**Hand-over note: filter fan for control cabinets**

I visited a builder of control cabinets whose drives overheat in summer. He needs a filter fan: a mains fan behind a grille, set low in the cabinet door, blowing filtered room air in. Warm air leaves by his own outlet higher up.

**Cooling.** Carry off 250 W with the cabinet 10 K above the room and a clean filter. Supply is 230 V, 50 Hz, 25 W at most, earthed. His thermostat, 2 A fuse and 0.75 mm² terminals are in the cabinet.

**Fit**
- Square cut-out, 223 x 223 mm, in painted steel doors of 1.5, 2 or 3 mm.
- Outside: at most 275 mm wide, 300 mm high and 25 mm proud of the door. Inside: at most 100 mm behind the door's outer face.
- At most 1.5 kg.
- One fitter mounts it from outside without tools, pushing with no more than 200 N. On machines that shake, he wants the option of adding screws.

**Use**
- Indoors, with workshop dust and splashes: IP54 once mounted.
- Filter to class G2. His crew already buys the medium in 10 mm thickness. They change it from outside, with the door shut, but the front must need a tool to open.
- Fingertips must not reach the blades from either side, even with the filter out (ISO 13857).
- It must survive a 100 N hand on the front, a 50 N finger on whatever covers the blades, and a 60 N tug on the cord.
- Any structural plastic must be self-extinguishing, V-0.

**Business.** 50,000 a year, at a works cost under €20 including the fan. The maker is a plastics moulder with hand assembly benches. He has no metal shop, and no equipment for laying liquid seals on parts.

The designer's answer:

**What 250 W and a square hole ask for**

Air carries 250 W at a 10 K rise when 250 / (1.2 x 1,005 x 10) = 0.021 m³/s flows, or 75 m³/h. That has to pass grille, filter and finger guards, so the fan needs pressure as well as free flow. The other hard cases are the doors, which differ in thickness by a factor of two behind one seal, and splash water that the fan tries to suck inward.

**Choosing the fan, and giving it the whole filter**

A standard 120 x 120 x 38 mm mains fan gives 160 m³/h in free air and 50 Pa at no flow, for 20 W and 0.55 kg. A 172 mm fan would just fit the depth, but at about 0.9 kg it takes the unit past 1.5 kg, and it costs more.

Bolting the fan straight behind the filter would be shallowest. Its 115 mm bore would then pull 75 m³/h through 0.010 m² of medium, at 2.0 m/s. A carrier with a funnel 12 mm deep opens the bore to a 188 mm square window, 0.035 m², and the speed falls to 0.6 m/s. The depth limit has room for it. The funnel is shallow and turns the air sharply, which costs some pressure.

**A front that sheds splashes**

A pressed steel front would weigh 0.52 kg at 1 mm, need earthing and have to be bought in. The cover is therefore moulded in PC-ABS V0, 248 x 268 mm and 18 mm deep. It has 18 slots at a 12.3 mm pitch. The blades slope down and outward at 45 degrees, and each rises inward almost to the nose of the blade above. Between blades only about half a millimetre stays open to a level view, which is the draft that the mould needs where its halves meet. The lowest slot leaves about 1.5 mm there, so that water can drain. The air gaps are about 6 mm, less in the top and bottom slots, or 0.02 m² in all, twice the fan's bore.

Five upright ribs tie the blades together and press the filter mat by 1 mm. The outer two press over the ledge on which the mat seals.

**Three door thicknesses, one seal**

Screws alone would need drilling at every door. Tongues slit out of the frame's walls would hold, but the slits would pass unfiltered air. So the walls stay closed, and each side carries two springy wings outside them on a common foot.

Each wing has stepped teeth, with steps 2.5 and 4.5 mm behind the land that meets the door. One step at 4.5 mm would leave the seal 6 mm high on a 1.5 mm door, squeezed only 14%. With two steps, the 7 mm seal is held at 4.0, 3.5 and 4.5 mm on doors of 1.5, 2 and 3 mm, before paint and the give of the clips. That is 36 to 50%.

The teeth fold inward 3.5 mm to pass the hole. That moves the wings' tips almost 5 mm, which uses nearly all the room behind them. The inner tooth, 34 mm from the root, sets the strain there: 1.5 x 2.4 x 3.5 / 34² = 1.1%. Sixteen ramped ribs go in first and centre the frame, which measures 222.4 mm across.

The maker cannot lay a liquid seal, so the gasket is a separate foam ring, glued in. Taking 25 kPa at half height, it pushes back with 950 x 4.6 x 0.025 = 110 N. Four blind holes inside the ring accept optional wall screws.

**A cover that yields to a screwdriver**

Screws in the front would be slow to undo and easily lost. Four moulded hooks snap over barbs in sockets of the frame, outside the filter's tray. A flat screwdriver in a notch at the bottom lifts the cover. The barbs' backs slope 35 degrees at the lower hooks, which must give first, and 45 degrees at the upper ones.

The hooks bend 1.5 mm. With rigid roots that is about 1.0% strain in the upper pair and 1.5% in the shorter lower pair. The pairs stand at unequal heights, 79 and 73 mm from the centre, so the cover does not go on upside down.

**Water that gets behind the mat**

Drops in the funnel run forward to its spigot, which ends 4 mm in front of the joint with the frame. They land on a collar that falls 15 degrees toward the mat, seep through the mat's foot and leave by two gutters under the cover. The joint lies 9 mm above the bottom wall of the tray. The fan's 50 Pa can lift water 50 / 9.81 = 5 mm.

**Fingers and the cord**

One guard serves both faces of the fan, so one mould makes 100,000 a year. The gaps between its rings are 5.8 mm. A clamp on the carrier squeezes the 6.2 mm cord into a groove 5 mm high and bends it over a saddle.

**What the tools ask of the shapes**

At 50,000 a year, moulds pay for cover, frame, carrier, guard and clamp, all in PC-ABS V0.
- **Cover:** the halves meet between the blades at 3 degrees, slides form the hooks' eyes, and three gates along one skirt fill the blades lengthwise.
- **Frame:** four slides form the gaps at the wings. Pins reach through the sockets to shape the barbs, and plugs on the carrier shut the windows that they leave.
- **Carrier, guard and clamp:** each draws straight along one axis.
- **Gasket:** foamed in a closed mould, which gives it a skin.
- **Mat and badge:** the mat is die-cut from polyester felt and the badge from adhesive PET film.

Bought: the fan, its push-on plug, the cord, tapping screws, and an M4 earth screw with lock washer.

**Order on the bench**

1. Glue the gasket to the frame.
2. Stack front guard, fan and rear guard on the carrier and drive four 3.9 x 60 screws.
3. Screw the carrier to the frame with four 3.5 x 9.5 screws.
4. Push on the plug, clamp the cord and fasten the earth lug.
5. Lay in the mat, stick the badge on the cover and snap the cover shut.

**Check against the brief**

- **250 W at 10 K:** to be tested. The estimate is 90 m³/h through a clean mat, or 300 W, of which the fan's own heat takes up to 20 W. It leaves out the drag of his outlet, which must be in place for the test.
- **25 W supply, earthed:** met, 20 W, with an earth screw on the fan housing and 0.75 mm² cores for his terminals.
- **Cut-out and doors:** met for fit. The frame has 0.6 mm of play in 223 mm, and the steps suit all three sheets. On 3 mm doors, though, the wings stay bent by 2 mm, a lasting strain of 0.6%. Their hold after creep isn't shown and needs a long test in a warm cabinet.
- **Outside size:** met, 248 x 268 mm of 275 x 300. It stands 19 mm proud with the land on the door, and about 21 mm where the seal holds it off, of 25 allowed.
- **Depth inside:** met, 85 mm of 100.
- **Mass:** met, 1.28 kg of 1.5.
- **Push under 200 N, without tools:** to be tested. The gasket takes about 110 N at half height, and the clips add to it, more so if a wing's tip touches the wall behind it.
- **Optional screws:** provided. Two edges of the cut-out lie only 3.5 mm from the screw centres, so their hold is to be tested on thin doors.
- **G2 filter, changed from outside:** met. The 10 mm mat is specified as class G2 and lifts out forward once the cover is off.
- **Front needs a tool to open:** not met. A hard straight pull, estimated at 75 N, could also free the cover if fingers find a grip, and a hand can pull that hard. Before the moulds are released, captive screws at the top and bottom edges must be added to hold the cover to the frame, though they slow each filter change and add a little cost. Their bosses and threads have still to be worked out: behind the badge the cover's inside stands only 4.5 mm off the frame's flange, the holes must stay blind to keep water out, and the threads must outlast many filter changes. The model still lacks these screws and holds the cover by its four hooks alone.
- **Fingertips:** to be tested with a test finger. The gaps between rings are 5.8 mm, and the blades lie 11 mm from the guard's outer face. The four openings at the centre measure about 6.0 mm and lie over the fan's smooth hub, 8 mm away.
- **100 N on the front:** to be tested. Shared by five ribs, 20 N x 204 / 4 over 30 mm³ gives 34 MPa; how evenly the blades share it is the doubt. Three ribs alone would see 57 MPa, about the plastic's yield, so the sharing must be worked out before the moulds are cut.
- **50 N on a guard, 60 N on the cord:** to be tested.
- **IP54:** to be tested. The clips give a little under the gasket's push, so the flange's middle and corners need watching.
- **V-0:** specified for all the moulded structure, but not shown until a grade is chosen. It must be rated V-0 down to 1 mm, since the cover's ribs and the guard's rings thin to little more than that.
- **€20:** not costed; parts, moulds and bench time must be priced before release. The standard fan, the shared guard mould and the moulded clips and hooks serve it.

The lower hooks are the other weak spot: their strain is high for a catch opened at every filter change, and they need a cycling test.

design.py (build123d, millimetres) builds the pieces and their assembly, and ends with product, the parts list, where each made piece names the folder of its shop programs. Its other words: bodies: what moves as one, the first standing still; joins: how the copies of a body hold; joints: a tree, each at 0 in the pose drawn; after: joints that move first; holds_by: the pair that keeps a setting, or hand, or load; followers: pushed along until they touch; cables: drawn only; order: each copy with the way it comes from, and how far; show: about six seconds of the product at work; stands: false if it is held, hung or bolted down; mounted: what a wall, door or bench holds; comes_out: pulls right out; along: threaded on before the wire is fixed; part_of: the larger machine; limbs: a latch, tab or flap that bends as part of its piece; yearly: how many are made in a year; spec: the ratings, loads, sizes and flows of such a product; tools: tool points with their payload; harnesses: wires and cables with their ends, holds and runs, cut to length.

FILE: design.py
"""Filter fan for an electrical enclosure: louvred cover, mat, clip-in frame, funnel and 120 mm mains fan."""
from functools import cache
from math import radians, sqrt, tan

from build123d import *


# The pieces lie with x across, y up and z out of the cabinet; the cover's rear edge is z = 0.
CUT_OUT, SHEETS = 223, (2, 4)  # the cabinet's square hole; the thickest sheet that each step of a clip takes, from 1 up
WALL, DRAFT, PLAY, ROOT_R = 2, 1, 0.3, 0.6

# Cover
WIDTH, HEIGHT, DEPTH = 248, 268, 18
ARCH_R, ARCH_DRAFT = 900, 2  # top and bottom edges
CROWN_R, CROWN_Y = 3500, 106  # the front is deepest at the top and falls away toward the bottom
TOP_R, BOTTOM_R, SIDE_R, SIDE_LEAN = 20, 7, 4, 17
SIDE_LAND = 1.2  # the skirts' rear edge is square, for the gates
SLOTS, PITCH, FIRST_BLADE = 18, 12.3, -102
FIELD_W, FIELD_TOP, FIELD_BOTTOM = 227, 104.8, -110.5
SLOT_EDGES = [FIELD_BOTTOM, *[FIRST_BLADE + k * PITCH for k in range(SLOTS - 1)], FIELD_TOP]
NOSE_R, NOSE_CLIP, SILL_DEPTH = 4, 0.05, 5  # the front face clips each nose to a narrow flat
PAD_R, PAD_PROUD, PAD_DEPTH, PAD_DROP = 6, 0.8, 7.5, 2.5  # low swellings at both ends of the two lowest full slots
NOTCH_W, NOTCH_H = 7, 2.7
BADGE_W, BADGE_H, BADGE_T, BADGE_R, BADGE_Y, RECESS = 36, 11.8, 0.3, 1, -118.7, 0.4
RIBS, RIB_PITCH, STOPS, STOP_PITCH = 5, 49, 4, 52
COVER_WALL, BLADE_LAND, SHUT_OFF = 2.2, 1.2, 3
RIB_T, RIB_DRAFT, RIB_BITE, RIB_PLAY, RIB_END = 1.2, 0.5, 1, 0.2, 110
PRY_RIBS, PRY_RIB_Z = ((-125.2, 140), (-128.6, 60)), -0.4  # y and length of each, z of their rear edge; they stiffen the band over the notch

# Cover catch: four springy hooks whose eyes snap over barbs in sockets outside the mat's tray
HOOK_X, HOOK_W, HOOK_T, HOOK_TIP, HOOK_SWING = 104.8, 16, 1.5, -17.5, 6  # HOOK_X is the inner face
HOOKS_Y = (79, -73)  # unequal: the cover goes on one way up only
HOOKS_AT = [(side, y) for y in HOOKS_Y for side in (1, -1)]
EYE_W, EYE_L, EYE_Z = 7, 5.5, -14.5  # EYE_Z is the edge that holds
CATCH, PRELOAD, BARB_W, LEAD_IN = 1.5, 0.2, 5, 30
LEAD_OUT = dict(zip(HOOKS_Y, (45, 35)))  # the upper hooks are longer and softer; the lower ones yield to the screwdriver
BARB_X, BARB_H = HOOK_X + CATCH, CATCH + PLAY
SOCKET_W = HOOK_W + 2

# Frame, gasket and mat
CABINET_Z = -1  # its outer face, with the frame's land pushed home on it
LAND_W, LAND_H, LAND_R, LAND_TOP = 230.6, 237, 7, CABINET_Z + WALL
GASKET_W, GASKET_T, GASKET_TAPER, REBATE_W, REBATE_DEPTH = 4.6, 7, 7, 5, 3
FLANGE_W, FLANGE_H, FLANGE_Z = LAND_W + 2 * REBATE_W, LAND_H + 2 * REBATE_W, CABINET_Z + REBATE_DEPTH
FLANGE_TOP = FLANGE_Z + WALL
FIXING_PITCH, FIXING_D, FIXING_BOSS, FIXING_SKIN = (210, 230), 3.6, 6.6, 0.6
TRAY, TRAY_R, TRAY_EDGE_R, FRAME_DEPTH = 204, 4, 0.9, 24  # TRAY is the inside of its mouth
WINDOW, WINDOW_R = 188, 22
TRAY_FALL, COLLAR_FALL = 5, 15  # the floors fall toward the outside by these angles
GUTTER_W, GUTTER_PITCH = 18, 152
BARS, BAR_PITCH, BAR_T, BAR_DEPTH = 5, 35, 2, 5
MAT, MAT_T, GRID_Z = 204, 10, -14.5
FIT = CUT_OUT / 2 - PLAY
GUIDE_X, GUIDE_FOOT, GUIDE_TIP, GUIDE_LEAD = 96, 100, -36, 42
WING_ROOT, WING_TIP, WING_T, WING_H, WING_SWING = 15, 58, 2.4, 20, 6.2
WING_Y = FIT - WING_T / 2
TOOTH_W, TOOTH_GAP, TOOTH_REACH = 3.5, 2, (2, 3.5)  # two teeth a wing; how far each step stands beyond the cut-out's edge
PAINT = 0.2
STEPS_Z = [CABINET_Z - sheet - PAINT - PLAY for sheet in SHEETS]  # each step has room to spring out behind its painted sheet

# Carrier and guards
CARRIER, CARRIER_WALL, CARRIER_DEPTH, CARRIER_PITCH, CARRIER_EARS = 199, 2.2, 12, 186, 220
SPIGOT, SPIGOT_R, SPIGOT_T, SPIGOT_H = 182, 20, 2.2, 4
CARRIER_SCREW, FAN_SCREW, CLAMP_SCREW, EARTH_SCREW = (3.5, 9.5), (3.9, 60), (3.9, 13), (4, 8)
PILOT, FAN_PILOT, CLAMP_PILOT, BOSS_FLOOR = 0.8, 14, 11, 1.5  # a pilot hole is 0.8 of its screw; its depths
GUARD_T, GUARD_PROUD, SPOKE_T, ARM_T, EAR_D, EAR_HOLE = 4.5, 3.2, 2.5, 3.4, 9, 4.5
RINGS, RING_PITCH, RING_W, RING_T = 7, 7.1, 1.3, 2.2  # slots under 6, over 10 from the blades: ISO 13857
CLAMP_X, CLAMP_Y, CLAMP_DEPTH, CLAMP_PITCH, CLAMP_W, CLAMP_T = 76, -36, 14, 20.6, 9, 3
CLAMP_GROOVE, CLAMP_TOOTH, CLAMP_TOOTH_PITCH = (6.3, 5), (1.2, 0.8), 6
CLAMP_SCREWS = [(CLAMP_X + side * CLAMP_PITCH / 2, CLAMP_Y) for side in (-1, 1)]

# Bought: 120 x 38 mains fan with holes on a 105 square and two IEC 61210 tabs 2.8 x 0.5, its plug and cord
FAN, FAN_T, FAN_PITCH, FAN_HOLE, FAN_FLANGE, FAN_BORE, FAN_HUB, FAN_BLADES = 120, 38, 105, 4.3, 5, 115, 64, 5
TERMINAL, TERMINAL_AT, TAB, TAB_PITCH = (8, 14, 8), (56, 40, 29), (7, 2.8, 0.5), 8
PLUG, TAB_GRIP = (18, 15, 7), 0.05
EARTH_AT, LUG_T, WASHER = (54.5, 38), 0.8, (4.1, 7.6, 0.9)
CORD_D, CORD_TAIL, CORD_STRIP = 6.2, 80, 30

CARRIER_Z = -FRAME_DEPTH
SEAT_Z, CLAMP_Z = CARRIER_Z - CARRIER_DEPTH, CARRIER_Z - CLAMP_DEPTH
FAN_Z = SEAT_Z - GUARD_T - FAN_T
CORNERS = [(1, 1), (-1, 1), (-1, -1), (1, -1)]
FAN_SCREWS = [(x * FAN_PITCH / 2, y * FAN_PITCH / 2) for x, y in CORNERS]
CARRIER_BOSSES = ((CARRIER_DEPTH, FAN_SCREWS, FAN_PILOT), (CLAMP_DEPTH, CLAMP_SCREWS, CLAMP_PILOT))
ON_BASE = (Align.CENTER, Align.CENTER, Align.MIN)


def slope(angle):
    return tan(radians(angle))


def crown(y):
    """How far the cover's front stands off the cabinet at height y."""
    return DEPTH - CROWN_R + sqrt(CROWN_R**2 - (y - CROWN_Y) ** 2)


def at_hooks(feature):
    """feature(y) of the right side at the height of each hook, with its mirror image."""
    right = [feature(y) for y in HOOKS_Y]
    return right + [one.mirror(Plane.YZ) for one in right]


def pilot_hole(screw, depth):
    with BuildPart() as hole:
        mean, draft = PILOT * screw[0] / 2, depth / 2 * slope(RIB_DRAFT)
        Cone(mean + draft, mean - draft, depth, align=ON_BASE)
    return hole.part


def under_crown(inset):
    with BuildPart() as drum:
        with BuildSketch(Plane.YZ), Locations((CROWN_Y, DEPTH - CROWN_R)):
            Circle(CROWN_R - inset)
        extrude(amount=WIDTH, both=True)
    return drum.part


@cache
def cover_body(inset):
    """The cover as a solid cushion; with an inset, the room inside it."""
    spare = 6
    with BuildPart() as body:
        with BuildSketch(Plane.XY.offset(-spare)):
            Rectangle(WIDTH + 2 * spare, 2 * HEIGHT)
            for side in (1, -1):
                with Locations((0, side * (HEIGHT / 2 - ARCH_R))):
                    Circle(ARCH_R - inset + spare * slope(ARCH_DRAFT), mode=Mode.INTERSECT)
        extrude(amount=DEPTH + 2 * spare, taper=ARCH_DRAFT)
        add(under_crown(inset), mode=Mode.INTERSECT)
        for end, radius in ((-1, TOP_R), (0, BOTTOM_R)):
            fillet(body.faces().sort_by(Axis.Z)[-1].edges().sort_by(Axis.Y)[end], radius - inset)
        with BuildSketch(Plane.XZ), Locations((0, -spare)):
            Trapezoid(WIDTH + 2 * ((spare + SIDE_LAND) * slope(SIDE_LEAN) - inset), 2 * DEPTH, 90 - SIDE_LEAN, align=(Align.CENTER, Align.MIN))
        extrude(amount=HEIGHT, both=True, mode=Mode.INTERSECT)
        left, *_, right = body.faces().sort_by(Axis.X)
        fillet([edge for side in (left, right) for edge in side.edges().sort_by(Axis.Z)[1:]], SIDE_R - inset)
        split(bisect_by=Plane.XY.offset(-inset))
    return body.part


def roof(y, z):
    """A point on the drafted top of the slot whose upper edge is at y."""
    return y - (crown(y) - z) * slope(SHUT_OFF), z


@cache
def louvres(skin):
    """The scoops of the slots: round nose, 45 degree blade, 45 degree ends. With a skin, the plastic behind them too."""
    with BuildPart() as scoops:
        with BuildSketch(Plane.YZ):
            for low, high in zip(SLOT_EDGES, SLOT_EDGES[1:]):
                with BuildLine():
                    nose = JernArc(roof(low, crown(low) + NOSE_CLIP - skin), (1, 0), NOSE_R - skin, -45)
                    blade = (nose @ 1).X + (nose @ 1).Y  # y + z along the blade
                    deepest = (blade - roof(high, 0)[0]) / (1 + slope(SHUT_OFF))
                    end = crown(low) - SILL_DEPTH if low == FIELD_BOTTOM else deepest
                    if skin:  # a land on the blade's rear edge
                        land = max(end - BLADE_LAND, deepest + BLADE_LAND)
                        tip = [(blade - land, land), roof(high, land)]
                    elif low == FIELD_BOTTOM:  # the sill stops short of the lowest blade, and water drains behind it
                        drain = BLADE_LAND + PLAY
                        tip = [(blade - end, end), (blade - end + drain * slope(SHUT_OFF), end - drain), roof(high, end - drain)]
                    else:
                        tip = [roof(high, end)]
                    Polyline(nose @ 1, *tip, *[roof(y, crown(y) + 1 - skin) for y in (high, low)], nose @ 0)
                make_face()
        extrude(amount=WIDTH / 2, both=True)
        with BuildSketch(Plane.XZ.offset(-CROWN_Y)), Locations((0, DEPTH + WALL)):
            Trapezoid(FIELD_W + 2 * (WALL + sqrt(2) * skin), DEPTH, 45, rotation=180, align=(Align.CENTER, Align.MIN))
        revolve(axis=Axis((0, CROWN_Y, DEPTH - CROWN_R), (1, 0, 0)), revolution_arc=5, mode=Mode.INTERSECT)
        sunk = (PAD_R - PAD_PROUD) / sqrt(2)
        with Locations([(side * (FIELD_W / 2 - PAD_DEPTH + sunk), y - PAD_DROP, crown(y) - PAD_DEPTH - sunk) for side in (1, -1) for y in SLOT_EDGES[2:4]]):
            Sphere(PAD_R - skin, rotation=(90, 0, -90), mode=Mode.SUBTRACT)
        if skin:  # the lowest blades clear the frame's land
            split(bisect_by=Plane.XY.offset(LAND_TOP + RIB_PLAY))
    return scoops.part


def pry_notch():
    with BuildPart() as notch:
        with BuildSketch(Plane.XY.offset(crown(-HEIGHT / 2))), Locations((0, -HEIGHT / 2)):
            Rectangle(NOTCH_W, 2 * NOTCH_H)
        extrude(amount=-crown(-HEIGHT / 2), taper=DRAFT)
    return notch.part


def hook_eye(y, reach=2 * WALL):
    """It lies behind the skirt, where a slide can form it."""
    with BuildPart() as eye:
        with BuildSketch(Plane.YZ.offset(HOOK_X - PLAY)), Locations((y, EYE_Z + EYE_L / 2)):
            RectangleRounded(EYE_W, EYE_L, 0.5)
        extrude(amount=reach, taper=-DRAFT)
    return eye.part


def make_cover():
    tips = GRID_Z + MAT_T - RIB_BITE
    with BuildPart() as ribs:  # the upright ones tie the blades, press the mat and its rim, centre the cover in the tray and stop it on the land
        for z, length in ((tips, TRAY - 2 * ((LAND_TOP - tips) * slope(TRAY_FALL) + RIB_PLAY)), (LAND_TOP, 2 * RIB_END)):
            with BuildSketch(Plane.XY.offset(z)), GridLocations(RIB_PITCH, 0, RIBS, 1):
                Rectangle(RIB_T + 2 * (z - tips) * slope(RIB_DRAFT), length)
            extrude(amount=DEPTH - z, taper=-RIB_DRAFT)
        with BuildSketch(Plane.XY.offset(PRY_RIB_Z)):
            for y, length in PRY_RIBS:
                with Locations((0, y)):
                    Rectangle(length, RIB_T)
        extrude(amount=DEPTH, taper=-RIB_DRAFT)
        with BuildSketch(Plane.XY.offset(HOOK_TIP)), Locations([(side * (HOOK_X + HOOK_T / 2), y) for side, y in HOOKS_AT]):
            Rectangle(HOOK_T, HOOK_W)
        extrude(amount=DEPTH - HOOK_TIP, taper=-RIB_DRAFT)
        chamfer(ribs.edges().filter_by(Axis.X).group_by(Axis.Z)[0], WALL)
        add(at_hooks(hook_eye), mode=Mode.SUBTRACT)
        add(under_crown(COVER_WALL - PLAY), mode=Mode.INTERSECT)
    with BuildPart() as stops:  # notched ribs in the leaning skirts bear square on the flange's edge and face
        for z, x in ((0, FLANGE_W / 2 + RIB_PLAY), (FLANGE_TOP, FLANGE_W / 2 - WALL)):
            with BuildSketch(Plane.XY.offset(z)), GridLocations(x + WIDTH / 2, STOP_PITCH, 2, STOPS):
                Rectangle(WIDTH / 2 - x, RIB_T + 2 * z * slope(RIB_DRAFT))
            extrude(amount=DEPTH - z, taper=-RIB_DRAFT)
        chamfer(stops.edges().filter_by(Axis.Y).group_by(Axis.Z)[0], RIB_T)
        add(cover_body(COVER_WALL / 2), mode=Mode.INTERSECT)
    with BuildPart() as cover:
        add(cover_body(0))
        Box(WIDTH, 2 * HEIGHT, 4 * DEPTH, mode=Mode.INTERSECT)
        add(cover_body(COVER_WALL), mode=Mode.SUBTRACT)
        add(stops.part)
        add(louvres(WALL))
        add(ribs.part)
        add(louvres(0), mode=Mode.SUBTRACT)
        add(pry_notch(), mode=Mode.SUBTRACT)
        with BuildSketch(badge_seat()):
            Rectangle(BADGE_W + PLAY, BADGE_H + PLAY)
        extrude(amount=WALL, taper=-10, mode=Mode.SUBTRACT)
    return cover.part


def badge_seat():
    return Plane((0, BADGE_Y, crown(BADGE_Y) - RECESS), x_dir=(1, 0, 0), z_dir=(0, BADGE_Y - CROWN_Y, CROWN_R))


def make_badge():
    with BuildPart() as badge:
        with BuildSketch():
            RectangleRounded(BADGE_W, BADGE_H, BADGE_R)
        extrude(amount=BADGE_T)
    return badge.part


def wall_clips():
    """One side's two wings, on a common foot outside the closed wall; their stepped teeth catch behind the cabinet's sheet.
    Ramped ribs go ahead of them and centre the frame in the cut-out."""
    front, rear = STEPS_Z[0], STEPS_Z[0] - WING_H
    with BuildPart() as teeth:
        edges = [WING_Y, *[CUT_OUT / 2 + reach for reach in TOOTH_REACH]]
        steps = [(y, z) for k, z in enumerate(STEPS_Z) for y in edges[k:k + 2]]
        with BuildSketch(Plane.YZ):
            Polygon((WING_Y, rear), (edges[-1], STEPS_Z[-1] - WALL / 2), *reversed(steps), align=None)
        extrude(amount=WING_TIP, both=True)
        with BuildSketch(Plane.XY.offset(CABINET_Z)), GridLocations(2 * (WING_TIP - TOOTH_W) - TOOTH_GAP, 0, 2, 1), GridLocations(TOOTH_W + TOOTH_GAP, 0, 2, 1):
            Rectangle(TOOTH_W, FLANGE_H)
        extrude(amount=rear - CABINET_Z, taper=RIB_DRAFT, mode=Mode.INTERSECT)
    with BuildPart() as wings:
        with BuildSketch(Plane.XY.offset(CABINET_Z)), Locations((0, WING_Y)):
            Rectangle(2 * WING_TIP, WING_T)
        extrude(amount=rear - CABINET_Z, taper=RIB_DRAFT)
        chamfer(wings.edges().group_by(Axis.Z)[0].sort_by(Axis.Y)[-1], ROOT_R)
        with BuildSketch(Plane.XZ), GridLocations(WING_ROOT + WING_TIP + WALL, 0, 2, 1), Locations((0, CABINET_Z)):  # gaps that free the wings from the land
            RectangleRounded(WING_TIP + WALL - WING_ROOT, 2 * (CABINET_Z - front), WALL)
        extrude(amount=-CUT_OUT, mode=Mode.SUBTRACT)
    with BuildPart() as clips:
        with BuildSketch(Plane.XY.offset(CABINET_Z)), Locations([(side * x, GUIDE_FOOT) for side in (1, -1) for x in (WING_ROOT - WALL, GUIDE_X)]):
            Rectangle(WALL, FIT - GUIDE_FOOT, align=(Align.CENTER, Align.MIN))
        extrude(amount=GUIDE_TIP - CABINET_Z, taper=RIB_DRAFT)
        split(bisect_by=Plane((0, GUIDE_FOOT + RIB_T + PLAY, GUIDE_TIP), z_dir=(0, -1, slope(GUIDE_LEAD))))
        add([wings.part, teeth.part])
    return clips.part


@cache
def basin(skin):
    """The frame's inside: recess, tray, sockets for the hooks, gutters under the mat, collar. With a skin, its wall too."""
    near, far = TRAY / 2 + WALL, FIT - WALL
    with BuildPart() as room:
        for top, floor, places, (wide, high, radius), taper in (
                (FLANGE_TOP, LAND_TOP, [(0, 0)], (LAND_W - 2 * WALL, LAND_H - 2 * WALL, LAND_R - WALL), TRAY_FALL),
                (LAND_TOP, GRID_Z, [(0, 0)], (TRAY, TRAY, TRAY_R), TRAY_FALL),
                (LAND_TOP, WALL - FRAME_DEPTH, [(side * (near + far) / 2, y) for side, y in HOOKS_AT], (far - near, SOCKET_W, ROOT_R), DRAFT),
                (LAND_TOP, GRID_Z, [(side * GUTTER_PITCH / 2, -TRAY / 2) for side in (1, -1)], (GUTTER_W, 2 * far - TRAY, TRAY_R), TRAY_FALL),
                (GRID_Z, skin - FRAME_DEPTH, [(0, 0)], (WINDOW, WINDOW, WINDOW_R), COLLAR_FALL)):
            with BuildSketch(Plane.XY.offset(top - skin)), Locations(places):
                RectangleRounded(wide + 2 * skin, high + 2 * skin, radius + skin)
            extrude(amount=floor - top, taper=taper)
    return room.part


def barb_crest(y):
    return EYE_Z + (CATCH - PRELOAD) / slope(LEAD_OUT[y])


def barb(y):
    """Its back keeps the hook bent by PRELOAD, which draws the cover onto its stops."""
    high, foot = BARB_H + WALL / 2, -FRAME_DEPTH - barb_crest(y)
    with BuildPart() as wedge:
        with BuildSketch(Plane.XZ.offset(-y)), Locations((BARB_X, barb_crest(y))):
            Polygon((0, 0), (-high, high / slope(LEAD_IN)), (-high, foot), (foot * slope(RIB_DRAFT) - BARB_H, foot), (-BARB_H, -BARB_H / slope(LEAD_OUT[y])), align=None)
        extrude(amount=BARB_W / 2, both=True)
    return wedge.part


def barb_window(y):
    """The opening in a socket's end through which the mould forms the barb; the carrier shuts it."""
    with BuildPart() as window:
        with BuildSketch(Plane.XY.offset(barb_crest(y))), Locations((BARB_X - BARB_H / 2, y)):
            Rectangle(BARB_H + PLAY, BARB_W + PLAY)
        extrude(amount=-FRAME_DEPTH - barb_crest(y), taper=-DRAFT)
    return window.part


def grid():
    """The bars behind the mat, as deep as the collar."""
    with BuildPart() as bars:
        for counts, size in (((BARS, 1), (BAR_T, WINDOW + WALL)), ((1, BARS), (WINDOW + WALL, BAR_T))):
            with BuildSketch(Plane.XY.offset(GRID_Z)), GridLocations(BAR_PITCH, BAR_PITCH, *counts):
                Rectangle(*size)
            extrude(amount=-FRAME_DEPTH - GRID_Z, taper=-DRAFT)
        add(basin(WALL / 2), mode=Mode.INTERSECT)
    return bars.part


def make_frame():  # mates with the 223 x 223 filter fan cut-out
    with BuildPart() as bars:
        add(grid())
        with BuildSketch(Plane.XY.offset(-FRAME_DEPTH)):  # relieved for the air; their ends centre the carrier's spigot
            RectangleRounded(SPIGOT + 2 * PLAY, SPIGOT + 2 * PLAY, SPIGOT_R - WALL)
        extrude(amount=FRAME_DEPTH + GRID_Z - BAR_DEPTH, taper=DRAFT, mode=Mode.SUBTRACT)
    with BuildPart() as frame:
        with BuildSketch(Plane.XY.offset(FLANGE_TOP)):
            RectangleRounded(FLANGE_W, FLANGE_H, LAND_R + REBATE_W)
        extrude(amount=-WALL, taper=DRAFT)
        add(basin(WALL))
        with PolarLocations(0, 4):
            add(wall_clips())
        add(basin(0), mode=Mode.SUBTRACT)
        ledge, land = (frame.faces().filter_by(Plane.XY).filter_by_position(Axis.Z, z - PLAY, z + PLAY)[0] for z in (GRID_Z, LAND_TOP))
        fillet(ledge.outer_wire().edges(), ROOT_R / 2)
        fillet(land.inner_wires().edges(), TRAY_EDGE_R)
        add(at_hooks(barb_window), mode=Mode.SUBTRACT)
        add(at_hooks(barb))
        add(bars.part)
        with BuildSketch(Plane.XY.offset(GRID_Z - WALL)), GridLocations(CARRIER_PITCH, CARRIER_PITCH, 2, 2):  # bosses for the carrier
            Circle(CARRIER_SCREW[0] + PLAY)
        extrude(amount=WALL - GRID_Z - FRAME_DEPTH, taper=DRAFT)
        fillet(frame.edges(Select.LAST).group_by(Axis.Z)[-1], ROOT_R)
        with Locations((0, 0, -FRAME_DEPTH)), GridLocations(CARRIER_PITCH, CARRIER_PITCH, 2, 2):
            add(pilot_hole(CARRIER_SCREW, FRAME_DEPTH + GRID_Z - BOSS_FLOOR), mode=Mode.SUBTRACT)
        with BuildSketch(Plane.XY.offset(LAND_TOP)), GridLocations(*FIXING_PITCH, 2, 2):  # inside the gasket, and blind until optional wall screws pierce them
            Circle(FIXING_BOSS / 2)
        extrude(amount=REBATE_DEPTH, taper=DRAFT)
        with Locations((0, 0, CABINET_Z + FIXING_SKIN)), GridLocations(*FIXING_PITCH, 2, 2):
            Cylinder(FIXING_D / 2, REBATE_DEPTH + WALL, align=ON_BASE, mode=Mode.SUBTRACT)
    return frame.part


def make_gasket():  # drawn free; the clips keep it squeezed about 40% on 1.5 sheet, 45% on 2, and 25% at the least
    with BuildPart() as gasket:
        with BuildSketch():
            RectangleRounded(LAND_W + 2 * GASKET_W, LAND_H + 2 * GASKET_W, LAND_R + GASKET_W)
            RectangleRounded(LAND_W, LAND_H, LAND_R, mode=Mode.SUBTRACT)
        extrude(amount=GASKET_T, taper=GASKET_TAPER)
        fillet(gasket.edges().group_by(Axis.Z)[-1], GASKET_W / 3)
    return gasket.part


def make_mat():  # a little larger than the tray's floor, so that its edge seals
    with BuildPart() as mat:
        with BuildSketch():
            RectangleRounded(MAT, MAT, TRAY_R)
        extrude(amount=MAT_T)
    return mat.part


def funnel(skin):
    """The air passage from the spigot to the fan's bore; with a skin, its wall too."""
    with BuildPart() as body:
        with BuildSketch(Plane.XY.offset(-skin)) as mouth:
            RectangleRounded(SPIGOT - 2 * SPIGOT_T, SPIGOT - 2 * SPIGOT_T, SPIGOT_R - SPIGOT_T)
        throat = [Vector(corner.X, corner.Y).normalized() * (FAN_BORE / 2 + skin) for corner in mouth.vertices()]
        throat.sort(key=lambda point: point.get_signed_angle(Vector(1, 0)))
        with BuildSketch(Plane.XY.offset(BOSS_FLOOR * (1 - skin / CARRIER_WALL) - CARRIER_DEPTH)):
            with BuildLine():
                for a, b in zip(throat, throat[1:] + throat[:1]):
                    ThreePointArc(a, (a + b).normalized() * a.length, b)
            make_face()
        loft(ruled=True)
    return body.part


def make_carrier():
    with BuildPart() as carrier:
        with BuildSketch():
            RectangleRounded(CARRIER, CARRIER, TRAY_R)
            with Locations([(0, y) for y in HOOKS_Y]):  # ears lie on the backs of the frame's sockets
                RectangleRounded(CARRIER_EARS, SOCKET_W, WALL)
        extrude(amount=-CARRIER_WALL, taper=DRAFT)
        with BuildSketch(), Locations([(side * (BARB_X - BARB_H / 2 + PLAY / 3), y) for side, y in HOOKS_AT]):  # and plug their windows
            Rectangle(CATCH, BARB_W)
        extrude(amount=WALL, taper=TRAY_FALL)
        for inset, taper, mode in ((0, DRAFT, Mode.ADD), (SPIGOT_T, -COLLAR_FALL, Mode.SUBTRACT)):  # the spigot drips into the frame's collar, downhill of the joint
            with BuildSketch():
                RectangleRounded(SPIGOT - 2 * inset, SPIGOT - 2 * inset, SPIGOT_R - inset)
            extrude(amount=SPIGOT_H, taper=taper, mode=mode)
        add(funnel(CARRIER_WALL))
        for seat, places, _ in CARRIER_BOSSES:  # bosses for the fan and the cord clamp
            with BuildSketch(Plane.XY.offset(-seat)), Locations(places):
                Circle(EAR_D / 2 - PLAY)
            extrude(amount=seat - 1, taper=-DRAFT)
        with BuildSketch(Plane.XY.offset(-CLAMP_DEPTH)), Locations((CLAMP_X, CLAMP_Y)):  # saddle under the cord
            Rectangle(CLAMP_PITCH, CLAMP_T)
        extrude(amount=CLAMP_DEPTH - 1, taper=-DRAFT)
        add(funnel(0), mode=Mode.SUBTRACT)
        with Locations((0, 0, -CARRIER_DEPTH)):
            Cylinder(FAN_BORE / 2, BOSS_FLOOR, align=ON_BASE, mode=Mode.SUBTRACT)
        for seat, places, depth in CARRIER_BOSSES:  # the bosses run on inside and close the holes
            with BuildSketch(Plane.XY.offset(-seat)), Locations(places):
                Circle(FAN_SCREW[0] + 0.2)
            extrude(amount=depth + BOSS_FLOOR, taper=DRAFT)
            with Locations((0, 0, -seat)), Locations(places):
                add(pilot_hole(FAN_SCREW, depth), mode=Mode.SUBTRACT)
        with GridLocations(CARRIER_PITCH, CARRIER_PITCH, 2, 2):
            Hole((CARRIER_SCREW[0] + 2 * PLAY) / 2)
    return carrier.part


def make_guard():  # parted at z = 0; rim and ears bear on the fan, rings and spokes stand proud on the far side
    rim = FAN_BORE / 2 + WALL / 2
    with BuildPart() as guard:
        with BuildSketch(Plane.XZ):
            with Locations((rim, 0)):
                Trapezoid(WALL, GUARD_T, 90 - 2 * DRAFT, align=(Align.CENTER, Align.MIN))
            with Locations([(rim - (k + 1) * RING_PITCH, 0) for k in range(RINGS)]):
                for depth, turn in ((RING_T, 0), (GUARD_PROUD, 180)):
                    Trapezoid(RING_W, depth, 90 - 2 * DRAFT, rotation=turn, align=(Align.CENTER, Align.MIN))
        revolve(axis=Axis.Z)
        for depth, reach in ((SPOKE_T, rim), (-GUARD_PROUD, FAN_BORE / 2 - PLAY)):
            with BuildSketch():
                with PolarLocations(0, 2, angular_range=180):
                    Rectangle(2 * reach, WALL)
                Circle(rim - RINGS * RING_PITCH, mode=Mode.SUBTRACT)
                with PolarLocations(0, 2, 45, 180):
                    Rectangle(2 * reach, 1.5 * WALL)
            extrude(amount=depth, taper=2 * DRAFT)
        with BuildSketch(), PolarLocations(rim - RING_PITCH, 4, 45):  # wide arms from the first ring to the ears
            Rectangle(FAN_PITCH / sqrt(2) - rim + RING_PITCH, EAR_D - 1, align=(Align.MIN, Align.CENTER))
        extrude(amount=ARM_T, taper=2 * DRAFT)
        with BuildSketch(), GridLocations(FAN_PITCH, FAN_PITCH, 2, 2):
            Circle(EAR_D / 2)
        extrude(amount=GUARD_T, taper=2 * DRAFT)
        with GridLocations(FAN_PITCH, FAN_PITCH, 2, 2):
            Hole(EAR_HOLE / 2)
    return guard.part


def make_cord_clamp():  # screwed down on its feet, it squeezes the cord, and two teeth bite the jacket and bend it over the saddle
    wide, high = CLAMP_GROOVE
    with BuildPart() as clamp:
        with BuildSketch(Plane.XZ) as arch:
            Rectangle(2 * CLAMP_PITCH, CLAMP_T, align=(Align.CENTER, Align.MIN))
            for skin, mode in ((CLAMP_T, Mode.ADD), (0, Mode.SUBTRACT)):
                Trapezoid(wide + 2 * skin, high + skin, 90 - 2 * DRAFT, align=(Align.CENTER, Align.MIN), mode=mode)
                fillet(arch.vertices().filter_by_position(Axis.Y, high + skin - PLAY, high + skin + PLAY), WALL / 2 + skin)
        extrude(amount=CLAMP_W, both=True)
        with BuildSketch(Plane.XY.offset(high)), GridLocations(0, CLAMP_TOOTH_PITCH, 1, 2):
            Rectangle(wide + WALL, CLAMP_TOOTH[0])
        extrude(amount=-CLAMP_TOOTH[1], taper=20)
        with BuildSketch():
            SlotCenterToCenter(CLAMP_PITCH, CLAMP_W)
        extrude(amount=high + 2 * CLAMP_T, taper=DRAFT, mode=Mode.INTERSECT)
        with GridLocations(CLAMP_PITCH, 0, 2, 1):
            Hole(EAR_HOLE / 2)
    return clamp.part


def make_fan_housing():  # outlet face on z = 0
    with BuildPart() as housing:
        with BuildSketch(Plane.XY, Plane.XY.offset(FAN_T - FAN_FLANGE)):
            RectangleRounded(FAN, FAN, 6)
        extrude(amount=FAN_FLANGE)
        Cylinder(FAN / 2 - 0.2, FAN_T, align=ON_BASE)
        Hole(FAN_BORE / 2)
        with BuildSketch():  # motor base and struts
            Circle(FAN_HUB / 2)
            with PolarLocations((FAN_HUB + FAN_BORE) / 4, 3, 35):
                Rectangle((FAN_BORE - FAN_HUB) / 2 + WALL, FAN_FLANGE)
        extrude(amount=FAN_FLANGE)
        with GridLocations(FAN_PITCH, FAN_PITCH, 2, 2):
            Hole(FAN_HOLE / 2)
        with Locations(EARTH_AT):
            Cylinder(EARTH_SCREW[0] + 0.5, EARTH_SCREW[1], align=ON_BASE)
            Cylinder(EARTH_SCREW[0] / 2, EARTH_SCREW[1], align=ON_BASE, mode=Mode.SUBTRACT)
    return housing.part


def make_fan_rotor():
    low, high, tip = FAN_FLANGE + 0.4, FAN_T - 0.5, FAN_BORE / 2 - 1.5
    with BuildPart() as blade:
        for radius, lean, chord in ((FAN_HUB / 2 - 4, 48, 34), (tip + 1, 28, 54)):
            with BuildSketch(Plane((radius, 0, (low + high) / 2), x_dir=(0, 1, slope(lean)), z_dir=(1, 0, 0))):
                SlotArc(Edge.make_three_point_arc((-chord / 2, 0), (0, 2.5), (chord / 2, 0)), 1.4)
        loft()
        Cylinder(tip, FAN_T, align=ON_BASE, mode=Mode.INTERSECT)
    with BuildPart() as rotor:
        with Locations((0, 0, low)):
            Cylinder(FAN_HUB / 2, high - low, align=ON_BASE)
        fillet(rotor.edges().sort_by(Axis.Z)[-1], 2)
        with PolarLocations(0, FAN_BLADES):
            add(blade.part)
    return rotor.part


def make_fan_terminal():  # the tabs stand out of the face x = 0
    with BuildPart() as terminal:
        Box(*TERMINAL, align=(Align.MAX, Align.CENTER, Align.CENTER))
        with GridLocations(0, TAB_PITCH, 1, 2):
            Box(*TAB, align=(Align.MIN, Align.CENTER, Align.CENTER))
    return terminal.part


def make_plug():
    with BuildPart() as plug:
        Box(*PLUG, align=(Align.MIN, Align.CENTER, Align.CENTER))
        fillet(plug.edges().filter_by(Axis.X), 1.5)
        with GridLocations(0, TAB_PITCH, 1, 2):
            Box(*TAB[:2], TAB[2] - TAB_GRIP, align=(Align.MIN, Align.CENTER, Align.CENTER), mode=Mode.SUBTRACT)
    return plug.part


def make_screw(d, length, head=(1.9, 0.83)):  # pan head with a cross recess; head sizes in diameters
    across, high = head[0] * d, head[1] * d
    with BuildPart() as screw:
        Cylinder(across / 2, high, align=ON_BASE)
        fillet(screw.edges().sort_by(Axis.Z)[-1], high / 2)
        Cylinder(d / 2, length, align=(Align.CENTER, Align.CENTER, Align.MAX))
        chamfer(screw.edges().sort_by(Axis.Z)[0], d / 8)
        with Locations((0, 0, high)), PolarLocations(0, 2, angular_range=180):
            Box(d, d / 5, high, mode=Mode.SUBTRACT)
    return screw.part


def make_washer():
    with BuildPart() as washer:
        Cylinder(WASHER[1] / 2, WASHER[2], align=ON_BASE)
        Hole(WASHER[0] / 2)
    return washer.part


UPRIGHT = Location((0, 0, HEIGHT / 2), (90, 0, 0))
OUT, IN, UP, RIGHT = [0, -1, 0], [0, 1, 0], [0, 0, 1], [1, 0, 0]


def facing_out(x, y, z):
    return UPRIGHT * Location((x, y, z))


def facing_in(x, y, z):
    return UPRIGHT * Location((x, y, z), (180, 0, 0))


def point(x, y, z):
    return [x, -z, y + HEIGHT / 2]


def copies(name, count=4):
    return [f"{name}-{k + 1}" for k in range(count)]


def box(*corners):
    return [[round(end(values), 2) for values in zip(*corners)] for end in (min, max)]


def hook_limb(name, side, y):
    inside = HOOK_X - PLAY
    root = crown(y - HOOK_W / 2) - (FIELD_W / 2 - inside) - 1.5 * WALL  # where it leaves the slots' bevelled ends
    return {"name": name, "of": "Cover-1", "at": point(side * (HOOK_X + HOOK_T / 2), y, root), "axis": [0, 0, -side], "range": [0, HOOK_SWING],
            "box": box((side * inside, y - SOCKET_W / 2, HOOK_TIP - 1), (side * (HOOK_X + 2 * HOOK_T), y + SOCKET_W / 2, root))}


def wing_limb(name, turn, side):
    root, *corners = (Vector(side * x, y, z).rotate(Axis.Z, turn) for x, y, z in (
        (WING_ROOT + PLAY, WING_Y, 0), (WING_ROOT + PLAY, WING_Y - WING_T, -FRAME_DEPTH), (WING_TIP + 1, FLANGE_W / 2, CABINET_Z - PLAY)))
    return {"name": name, "of": "Frame-1", "at": point(*root), "axis": [0, side, 0], "range": [0, WING_SWING], "box": box(*corners)}


PLUG_AT = (TERMINAL_AT[0] + TERMINAL[0] / 2, TERMINAL_AT[1], FAN_Z + TERMINAL_AT[2])
CORD_Z = CLAMP_Z - CLAMP_GROOVE[1] / 2
FAN_UNIT = "mains axial fan 120 x 120 x 38, 230 V 20 W, 160 m3/h, impedance protected, with two 2.8 tabs and M4 earth"

if __name__ == "__main__":
    guard, fan_screw, carrier_screw, clamp_screw = make_guard(), make_screw(*FAN_SCREW), make_screw(*CARRIER_SCREW), make_screw(*CLAMP_SCREW)
    assembly = Compound(children=[
        UPRIGHT * make_frame(),  # Frame-1
        UPRIGHT * make_cover(),  # Cover-1
        UPRIGHT * badge_seat().location * make_badge(),  # Badge-1
        facing_in(0, 0, FLANGE_Z) * make_gasket(),  # Gasket-1
        facing_out(0, 0, GRID_Z) * make_mat(),  # Filter mat-1
        facing_out(0, 0, CARRIER_Z) * make_carrier(),  # Carrier-1
        facing_in(0, 0, SEAT_Z) * guard,  # Guard-1
        facing_out(0, 0, FAN_Z - GUARD_T) * guard,  # Guard-2
        facing_out(0, 0, FAN_Z) * make_fan_housing(),  # Fan housing-1
        facing_out(0, 0, FAN_Z) * make_fan_rotor(),  # Fan rotor-1
        facing_out(*PLUG_AT) * make_fan_terminal(),  # Fan terminal-1
        facing_out(*PLUG_AT) * make_plug(),  # Fan plug-1
        *[facing_in(x, y, FAN_Z - GUARD_T) * fan_screw for x, y in FAN_SCREWS],  # Fan screw
        *[facing_in(x * CARRIER_PITCH / 2, y * CARRIER_PITCH / 2, CARRIER_Z - CARRIER_WALL) * carrier_screw for x, y in CORNERS],  # Carrier screw
        facing_in(*EARTH_AT, FAN_Z - LUG_T) * make_washer(),  # Lock washer-1
        facing_in(*EARTH_AT, FAN_Z - LUG_T - WASHER[2]) * make_screw(*EARTH_SCREW, head=(2, 0.78)),  # Earth screw-1
        facing_in(CLAMP_X, CLAMP_Y, CLAMP_Z) * make_cord_clamp(),  # Cord clamp-1
        *[facing_in(x, y, CLAMP_Z - CLAMP_T) * clamp_screw for x, y in CLAMP_SCREWS],  # Clamp screw
    ])

HOOKS = {f"hook {k + 1}": place for k, place in enumerate(HOOKS_AT)}
WINGS = {f"wall clip {k + 1}": (90 * (k // 2), (-1) ** k) for k in range(8)}
COVER_OFF, MAT_OUT = 110, 55

product = {
    "name": "Enclosure filter fan with louvred grille",
    "yearly": 50000,
    "pieces": {
        "Cover": {"folder": "cover", "material": "PC-ABS V0", "finish": "#c1c7c7 plastic"},
        "Frame": {"folder": "frame", "material": "PC-ABS V0", "finish": "#c1c7c7 plastic"},
        "Badge": {"folder": "badge", "material": "PET", "finish": "white plastic"},
        "Gasket": {"folder": "gasket", "material": "foam", "finish": "dark grey foam"},  # soft skinned polyurethane, 25 kPa at half height; foamed in a mould, not dispensed
        "Filter mat": {"folder": "mat", "material": "felt", "finish": "white felt"},  # polyester nonwoven, class G2, open to air though drawn solid
        "Carrier": {"folder": "carrier", "material": "PC-ABS V0", "finish": "#c1c7c7 plastic"},
        "Guard": {"folder": "guard", "material": "PC-ABS V0", "finish": "black plastic"},
        "Cord clamp": {"folder": "cord_clamp", "material": "PC-ABS V0", "finish": "black plastic"},
        "Fan housing": {"bought": FAN_UNIT, "material": "die-cast aluminium", "finish": "black paint", "grams": 341,
                        "threads": [{"male": False, "d": EARTH_SCREW[0], "pitch": 0.7, "from": [*EARTH_AT, 0], "to": [*EARTH_AT, EARTH_SCREW[1]]}]},
        "Fan rotor": {"bought": FAN_UNIT, "material": "steel hub with pa6 blades", "finish": "dark grey plastic", "grams": 209},
        "Fan terminal": {"bought": FAN_UNIT, "material": "pa6", "finish": "black plastic", "grams": 2},
        "Fan plug": {"bought": "flat push-on fan connector, two 2.8 x 0.5 receptacles, 250 V", "material": "pvc", "finish": "black plastic", "grams": 3},
        "Fan screw": {"bought": "TAPPING 3.9x60"},
        "Carrier screw": {"bought": "TAPPING 3.5x9.5"},
        "Clamp screw": {"bought": "TAPPING 3.9x13"},
        "Earth screw": {"bought": "ISO7045 M4x8"},
        "Lock washer": {"bought": "spring lock washer M4, DIN 127 B, 4.1 x 7.6 x 0.9", "material": "zinc steel", "finish": "zinc steel", "grams": 0.2},
    },
    "bodies": {"frame": ["Frame-1"], "rotor": ["Fan rotor-1"], "cover": ["Cover-1", "Badge-1"], "mat": ["Filter mat-1"]},
    "joins": [["Gasket-1", "Frame-1", "glue"], ["Badge-1", "Cover-1", "glue"],  # the badge by its own adhesive back
              ["Fan plug-1", "Fan terminal-1", "press"]],  # sprung receptacles on flat tabs, pushed on and pulled off by hand
    "joints": [
        {"name": "fan", "type": "hinge", "on": "frame", "moves": "rotor", "at": point(0, 0, FAN_Z), "axis": OUT},
        # Cover and mat run in no guides: the cover is pried off at the notch, lower hooks first, and both are lifted away
        {"name": "cover", "type": "slide", "on": "frame", "moves": "cover", "at": point(0, 0, 0), "axis": OUT, "range": [0, COVER_OFF],
         "comes_out": True, "holds_by": ["hook 4", "Frame-1"]},
        {"name": "mat", "type": "slide", "on": "frame", "moves": "mat", "at": point(0, 0, 0), "axis": OUT, "range": [0, MAT_OUT],
         "comes_out": True, "after": {"cover": COVER_OFF}},
    ],
    "limbs": [limb(name, *place) for limb, places in ((hook_limb, HOOKS), (wing_limb, WINGS)) for name, place in places.items()],
    "followers": [{"joint": hook, "between": [hook, "Frame-1"], "toward": -1} for hook in HOOKS],
    "harnesses": [{  # fuse and thermostat are the cabinet's, at the open end
        "name": "Cord", "after": "Fan plug-1",
        "ends": {"supply": {"by": "open", "at": point(CLAMP_X, CLAMP_Y - CORD_TAIL, CORD_Z), "out": UP},
                 "jacket": {"by": "strip", "at": point(CLAMP_X, CLAMP_Y + CORD_STRIP, CORD_Z), "along": UP},
                 "motor": {"on": "Fan terminal-1", "drawn": "Fan plug-1", "by": "mould", "at": point(PLUG_AT[0] + PLUG[0], *PLUG_AT[1:]), "out": RIGHT, "row": UP, "pitch": 3},
                 "earth": {"on": "Fan housing-1", "by": "ring M4", "at": point(*EARTH_AT, FAN_Z), "out": RIGHT, "row": IN, "after": "@earth"}},
        "holds": {"clamp": {"by": "Cord clamp-1", "at": point(CLAMP_X, CLAMP_Y, CORD_Z), "along": UP, "after": "Cord clamp-1"}},
        "runs": [["supply", CORD_TAIL + 0.1, "clamp"], {"via": ["clamp", CORD_STRIP + 0.1, "jacket"], "cover": "shrink"},
                 {"via": ["jacket", 64, "motor"], "cover": "sleeve"}, ["jacket", 82, "earth"]],
        "cables": [{"kind": "3x0.75 mains cable", "d": CORD_D, "from": "supply", "to": "jacket",
                    "cores": [["L", "1", "1", "brown", 0.13], ["N", "2", "2", "blue", 0.13], ["PE", "3", "3", "green-yellow"]]}],
        "wires": [["L", "jacket.1", "motor.1", "0.75 mm2 brown", 0.13], ["N", "jacket.2", "motor.2", "0.75 mm2 blue", 0.13],
                  ["PE", "jacket.3", "earth.1", "0.75 mm2 green-yellow"]],
    }],
    "order": [
        {"put": ["Frame-1"]},
        {"put": ["Gasket-1"], "from": IN, "travel": 45},
        {"group": "blower", "steps": [
            {"put": ["Carrier-1"]},
            {"put": ["Guard-1"], "from": IN, "travel": 20},
            {"put": ["Fan housing-1", "Fan rotor-1", "Fan terminal-1"], "from": IN, "travel": 20},
            {"put": ["Guard-2"], "from": IN, "travel": 20},
            {"put": copies("Fan screw"), "from": IN, "travel": 60}]},
        {"put": ["@blower"], "from": IN, "travel": 20},
        {"put": copies("Carrier screw"), "from": IN, "travel": 20},
        {"put": ["Fan plug-1"], "from": RIGHT, "travel": 15},
        {"put": ["Cord clamp-1"], "from": IN, "travel": 20},
        {"put": copies("Clamp screw", 2), "from": IN, "travel": 20},
        {"group": "earth", "steps": [{"put": ["Earth screw-1"]}, {"put": ["Lock washer-1"], "from": OUT, "travel": 12}]},
        {"put": ["@earth"], "from": IN, "travel": 15},
        {"put": ["Filter mat-1"], "from": OUT, "travel": 25},
        {"group": "front", "steps": [{"put": ["Cover-1"]}, {"put": ["Badge-1"], "from": OUT, "travel": 15}]},
        {"put": ["@front"], "from": OUT, "travel": 25},
    ],
    "show": [
        {"move": dict.fromkeys(WINGS, WING_SWING), "seconds": 0.3},  # the cut-out's edge folds the clips
        {"move": dict.fromkeys(WINGS, 0), "seconds": 0.2},
        {"move": {"fan": 1440}, "seconds": 2, "steady": True},
        {"move": {"cover": COVER_OFF}, "seconds": 1},
        {"move": {"mat": MAT_OUT}, "seconds": 0.8},
        {"move": {"mat": 0}, "seconds": 0.8},
        {"move": {"cover": 0}, "seconds": 1},
    ],
    "stands": False,
    "mounted": ["Frame-1"],
    "part_of": "electrical enclosure",
    # IP54 is for the unit in its wall. The fan gives 160 m3/h in free air and 50 Pa at no flow, the most that the air path bears;
    # about 90 m3/h, at 22 Pa, pass louvres, clean mat and guards
    "spec": {"size": [WIDTH, 104, HEIGHT], "grams": 1280, "volts": 230, "amps": 0.13, "hz": 50, "watts": 20, "watts_lost": 20, "cooling": "AF", "ip": 54,
             "mates": [["Frame-1", "cutout 223"]],
             "swap": {"pull": OUT, "grip": "Cover-1", "release": "cover", "live": False, "tools": True},  # the change of mat; the frame stays in the wall
             "flows": [{"of": "air", "bar": 0.0005, "in": point(20, SLOT_EDGES[10] - 2, crown(0) - 2), "out": point(18, -43, FAN_Z - GUARD_T)}],
             # Brief loads: a hand on the front, a screwdriver in the notch, a finger on either guard, a tug on the cord
             "loads": [{"on": "Cover-1", "newtons": 100, "way": IN, "at": point(0, SLOT_EDGES[9], crown(0))},
                       {"on": "Cover-1", "newtons": 40, "way": OUT, "at": point(0, PRY_RIBS[-1][0], PRY_RIB_Z)},
                       {"on": "Guard-1", "newtons": 50, "way": IN, "at": point(0, 0, SEAT_Z + GUARD_PROUD)},
                       {"on": "Guard-2", "newtons": 50, "way": OUT, "at": point(0, 0, FAN_Z - GUARD_T - GUARD_PROUD)},
                       {"on": "Cord clamp-1", "newtons": 60, "way": [0, 0, -1], "at": point(CLAMP_X, CLAMP_Y, CORD_Z)}]},
}
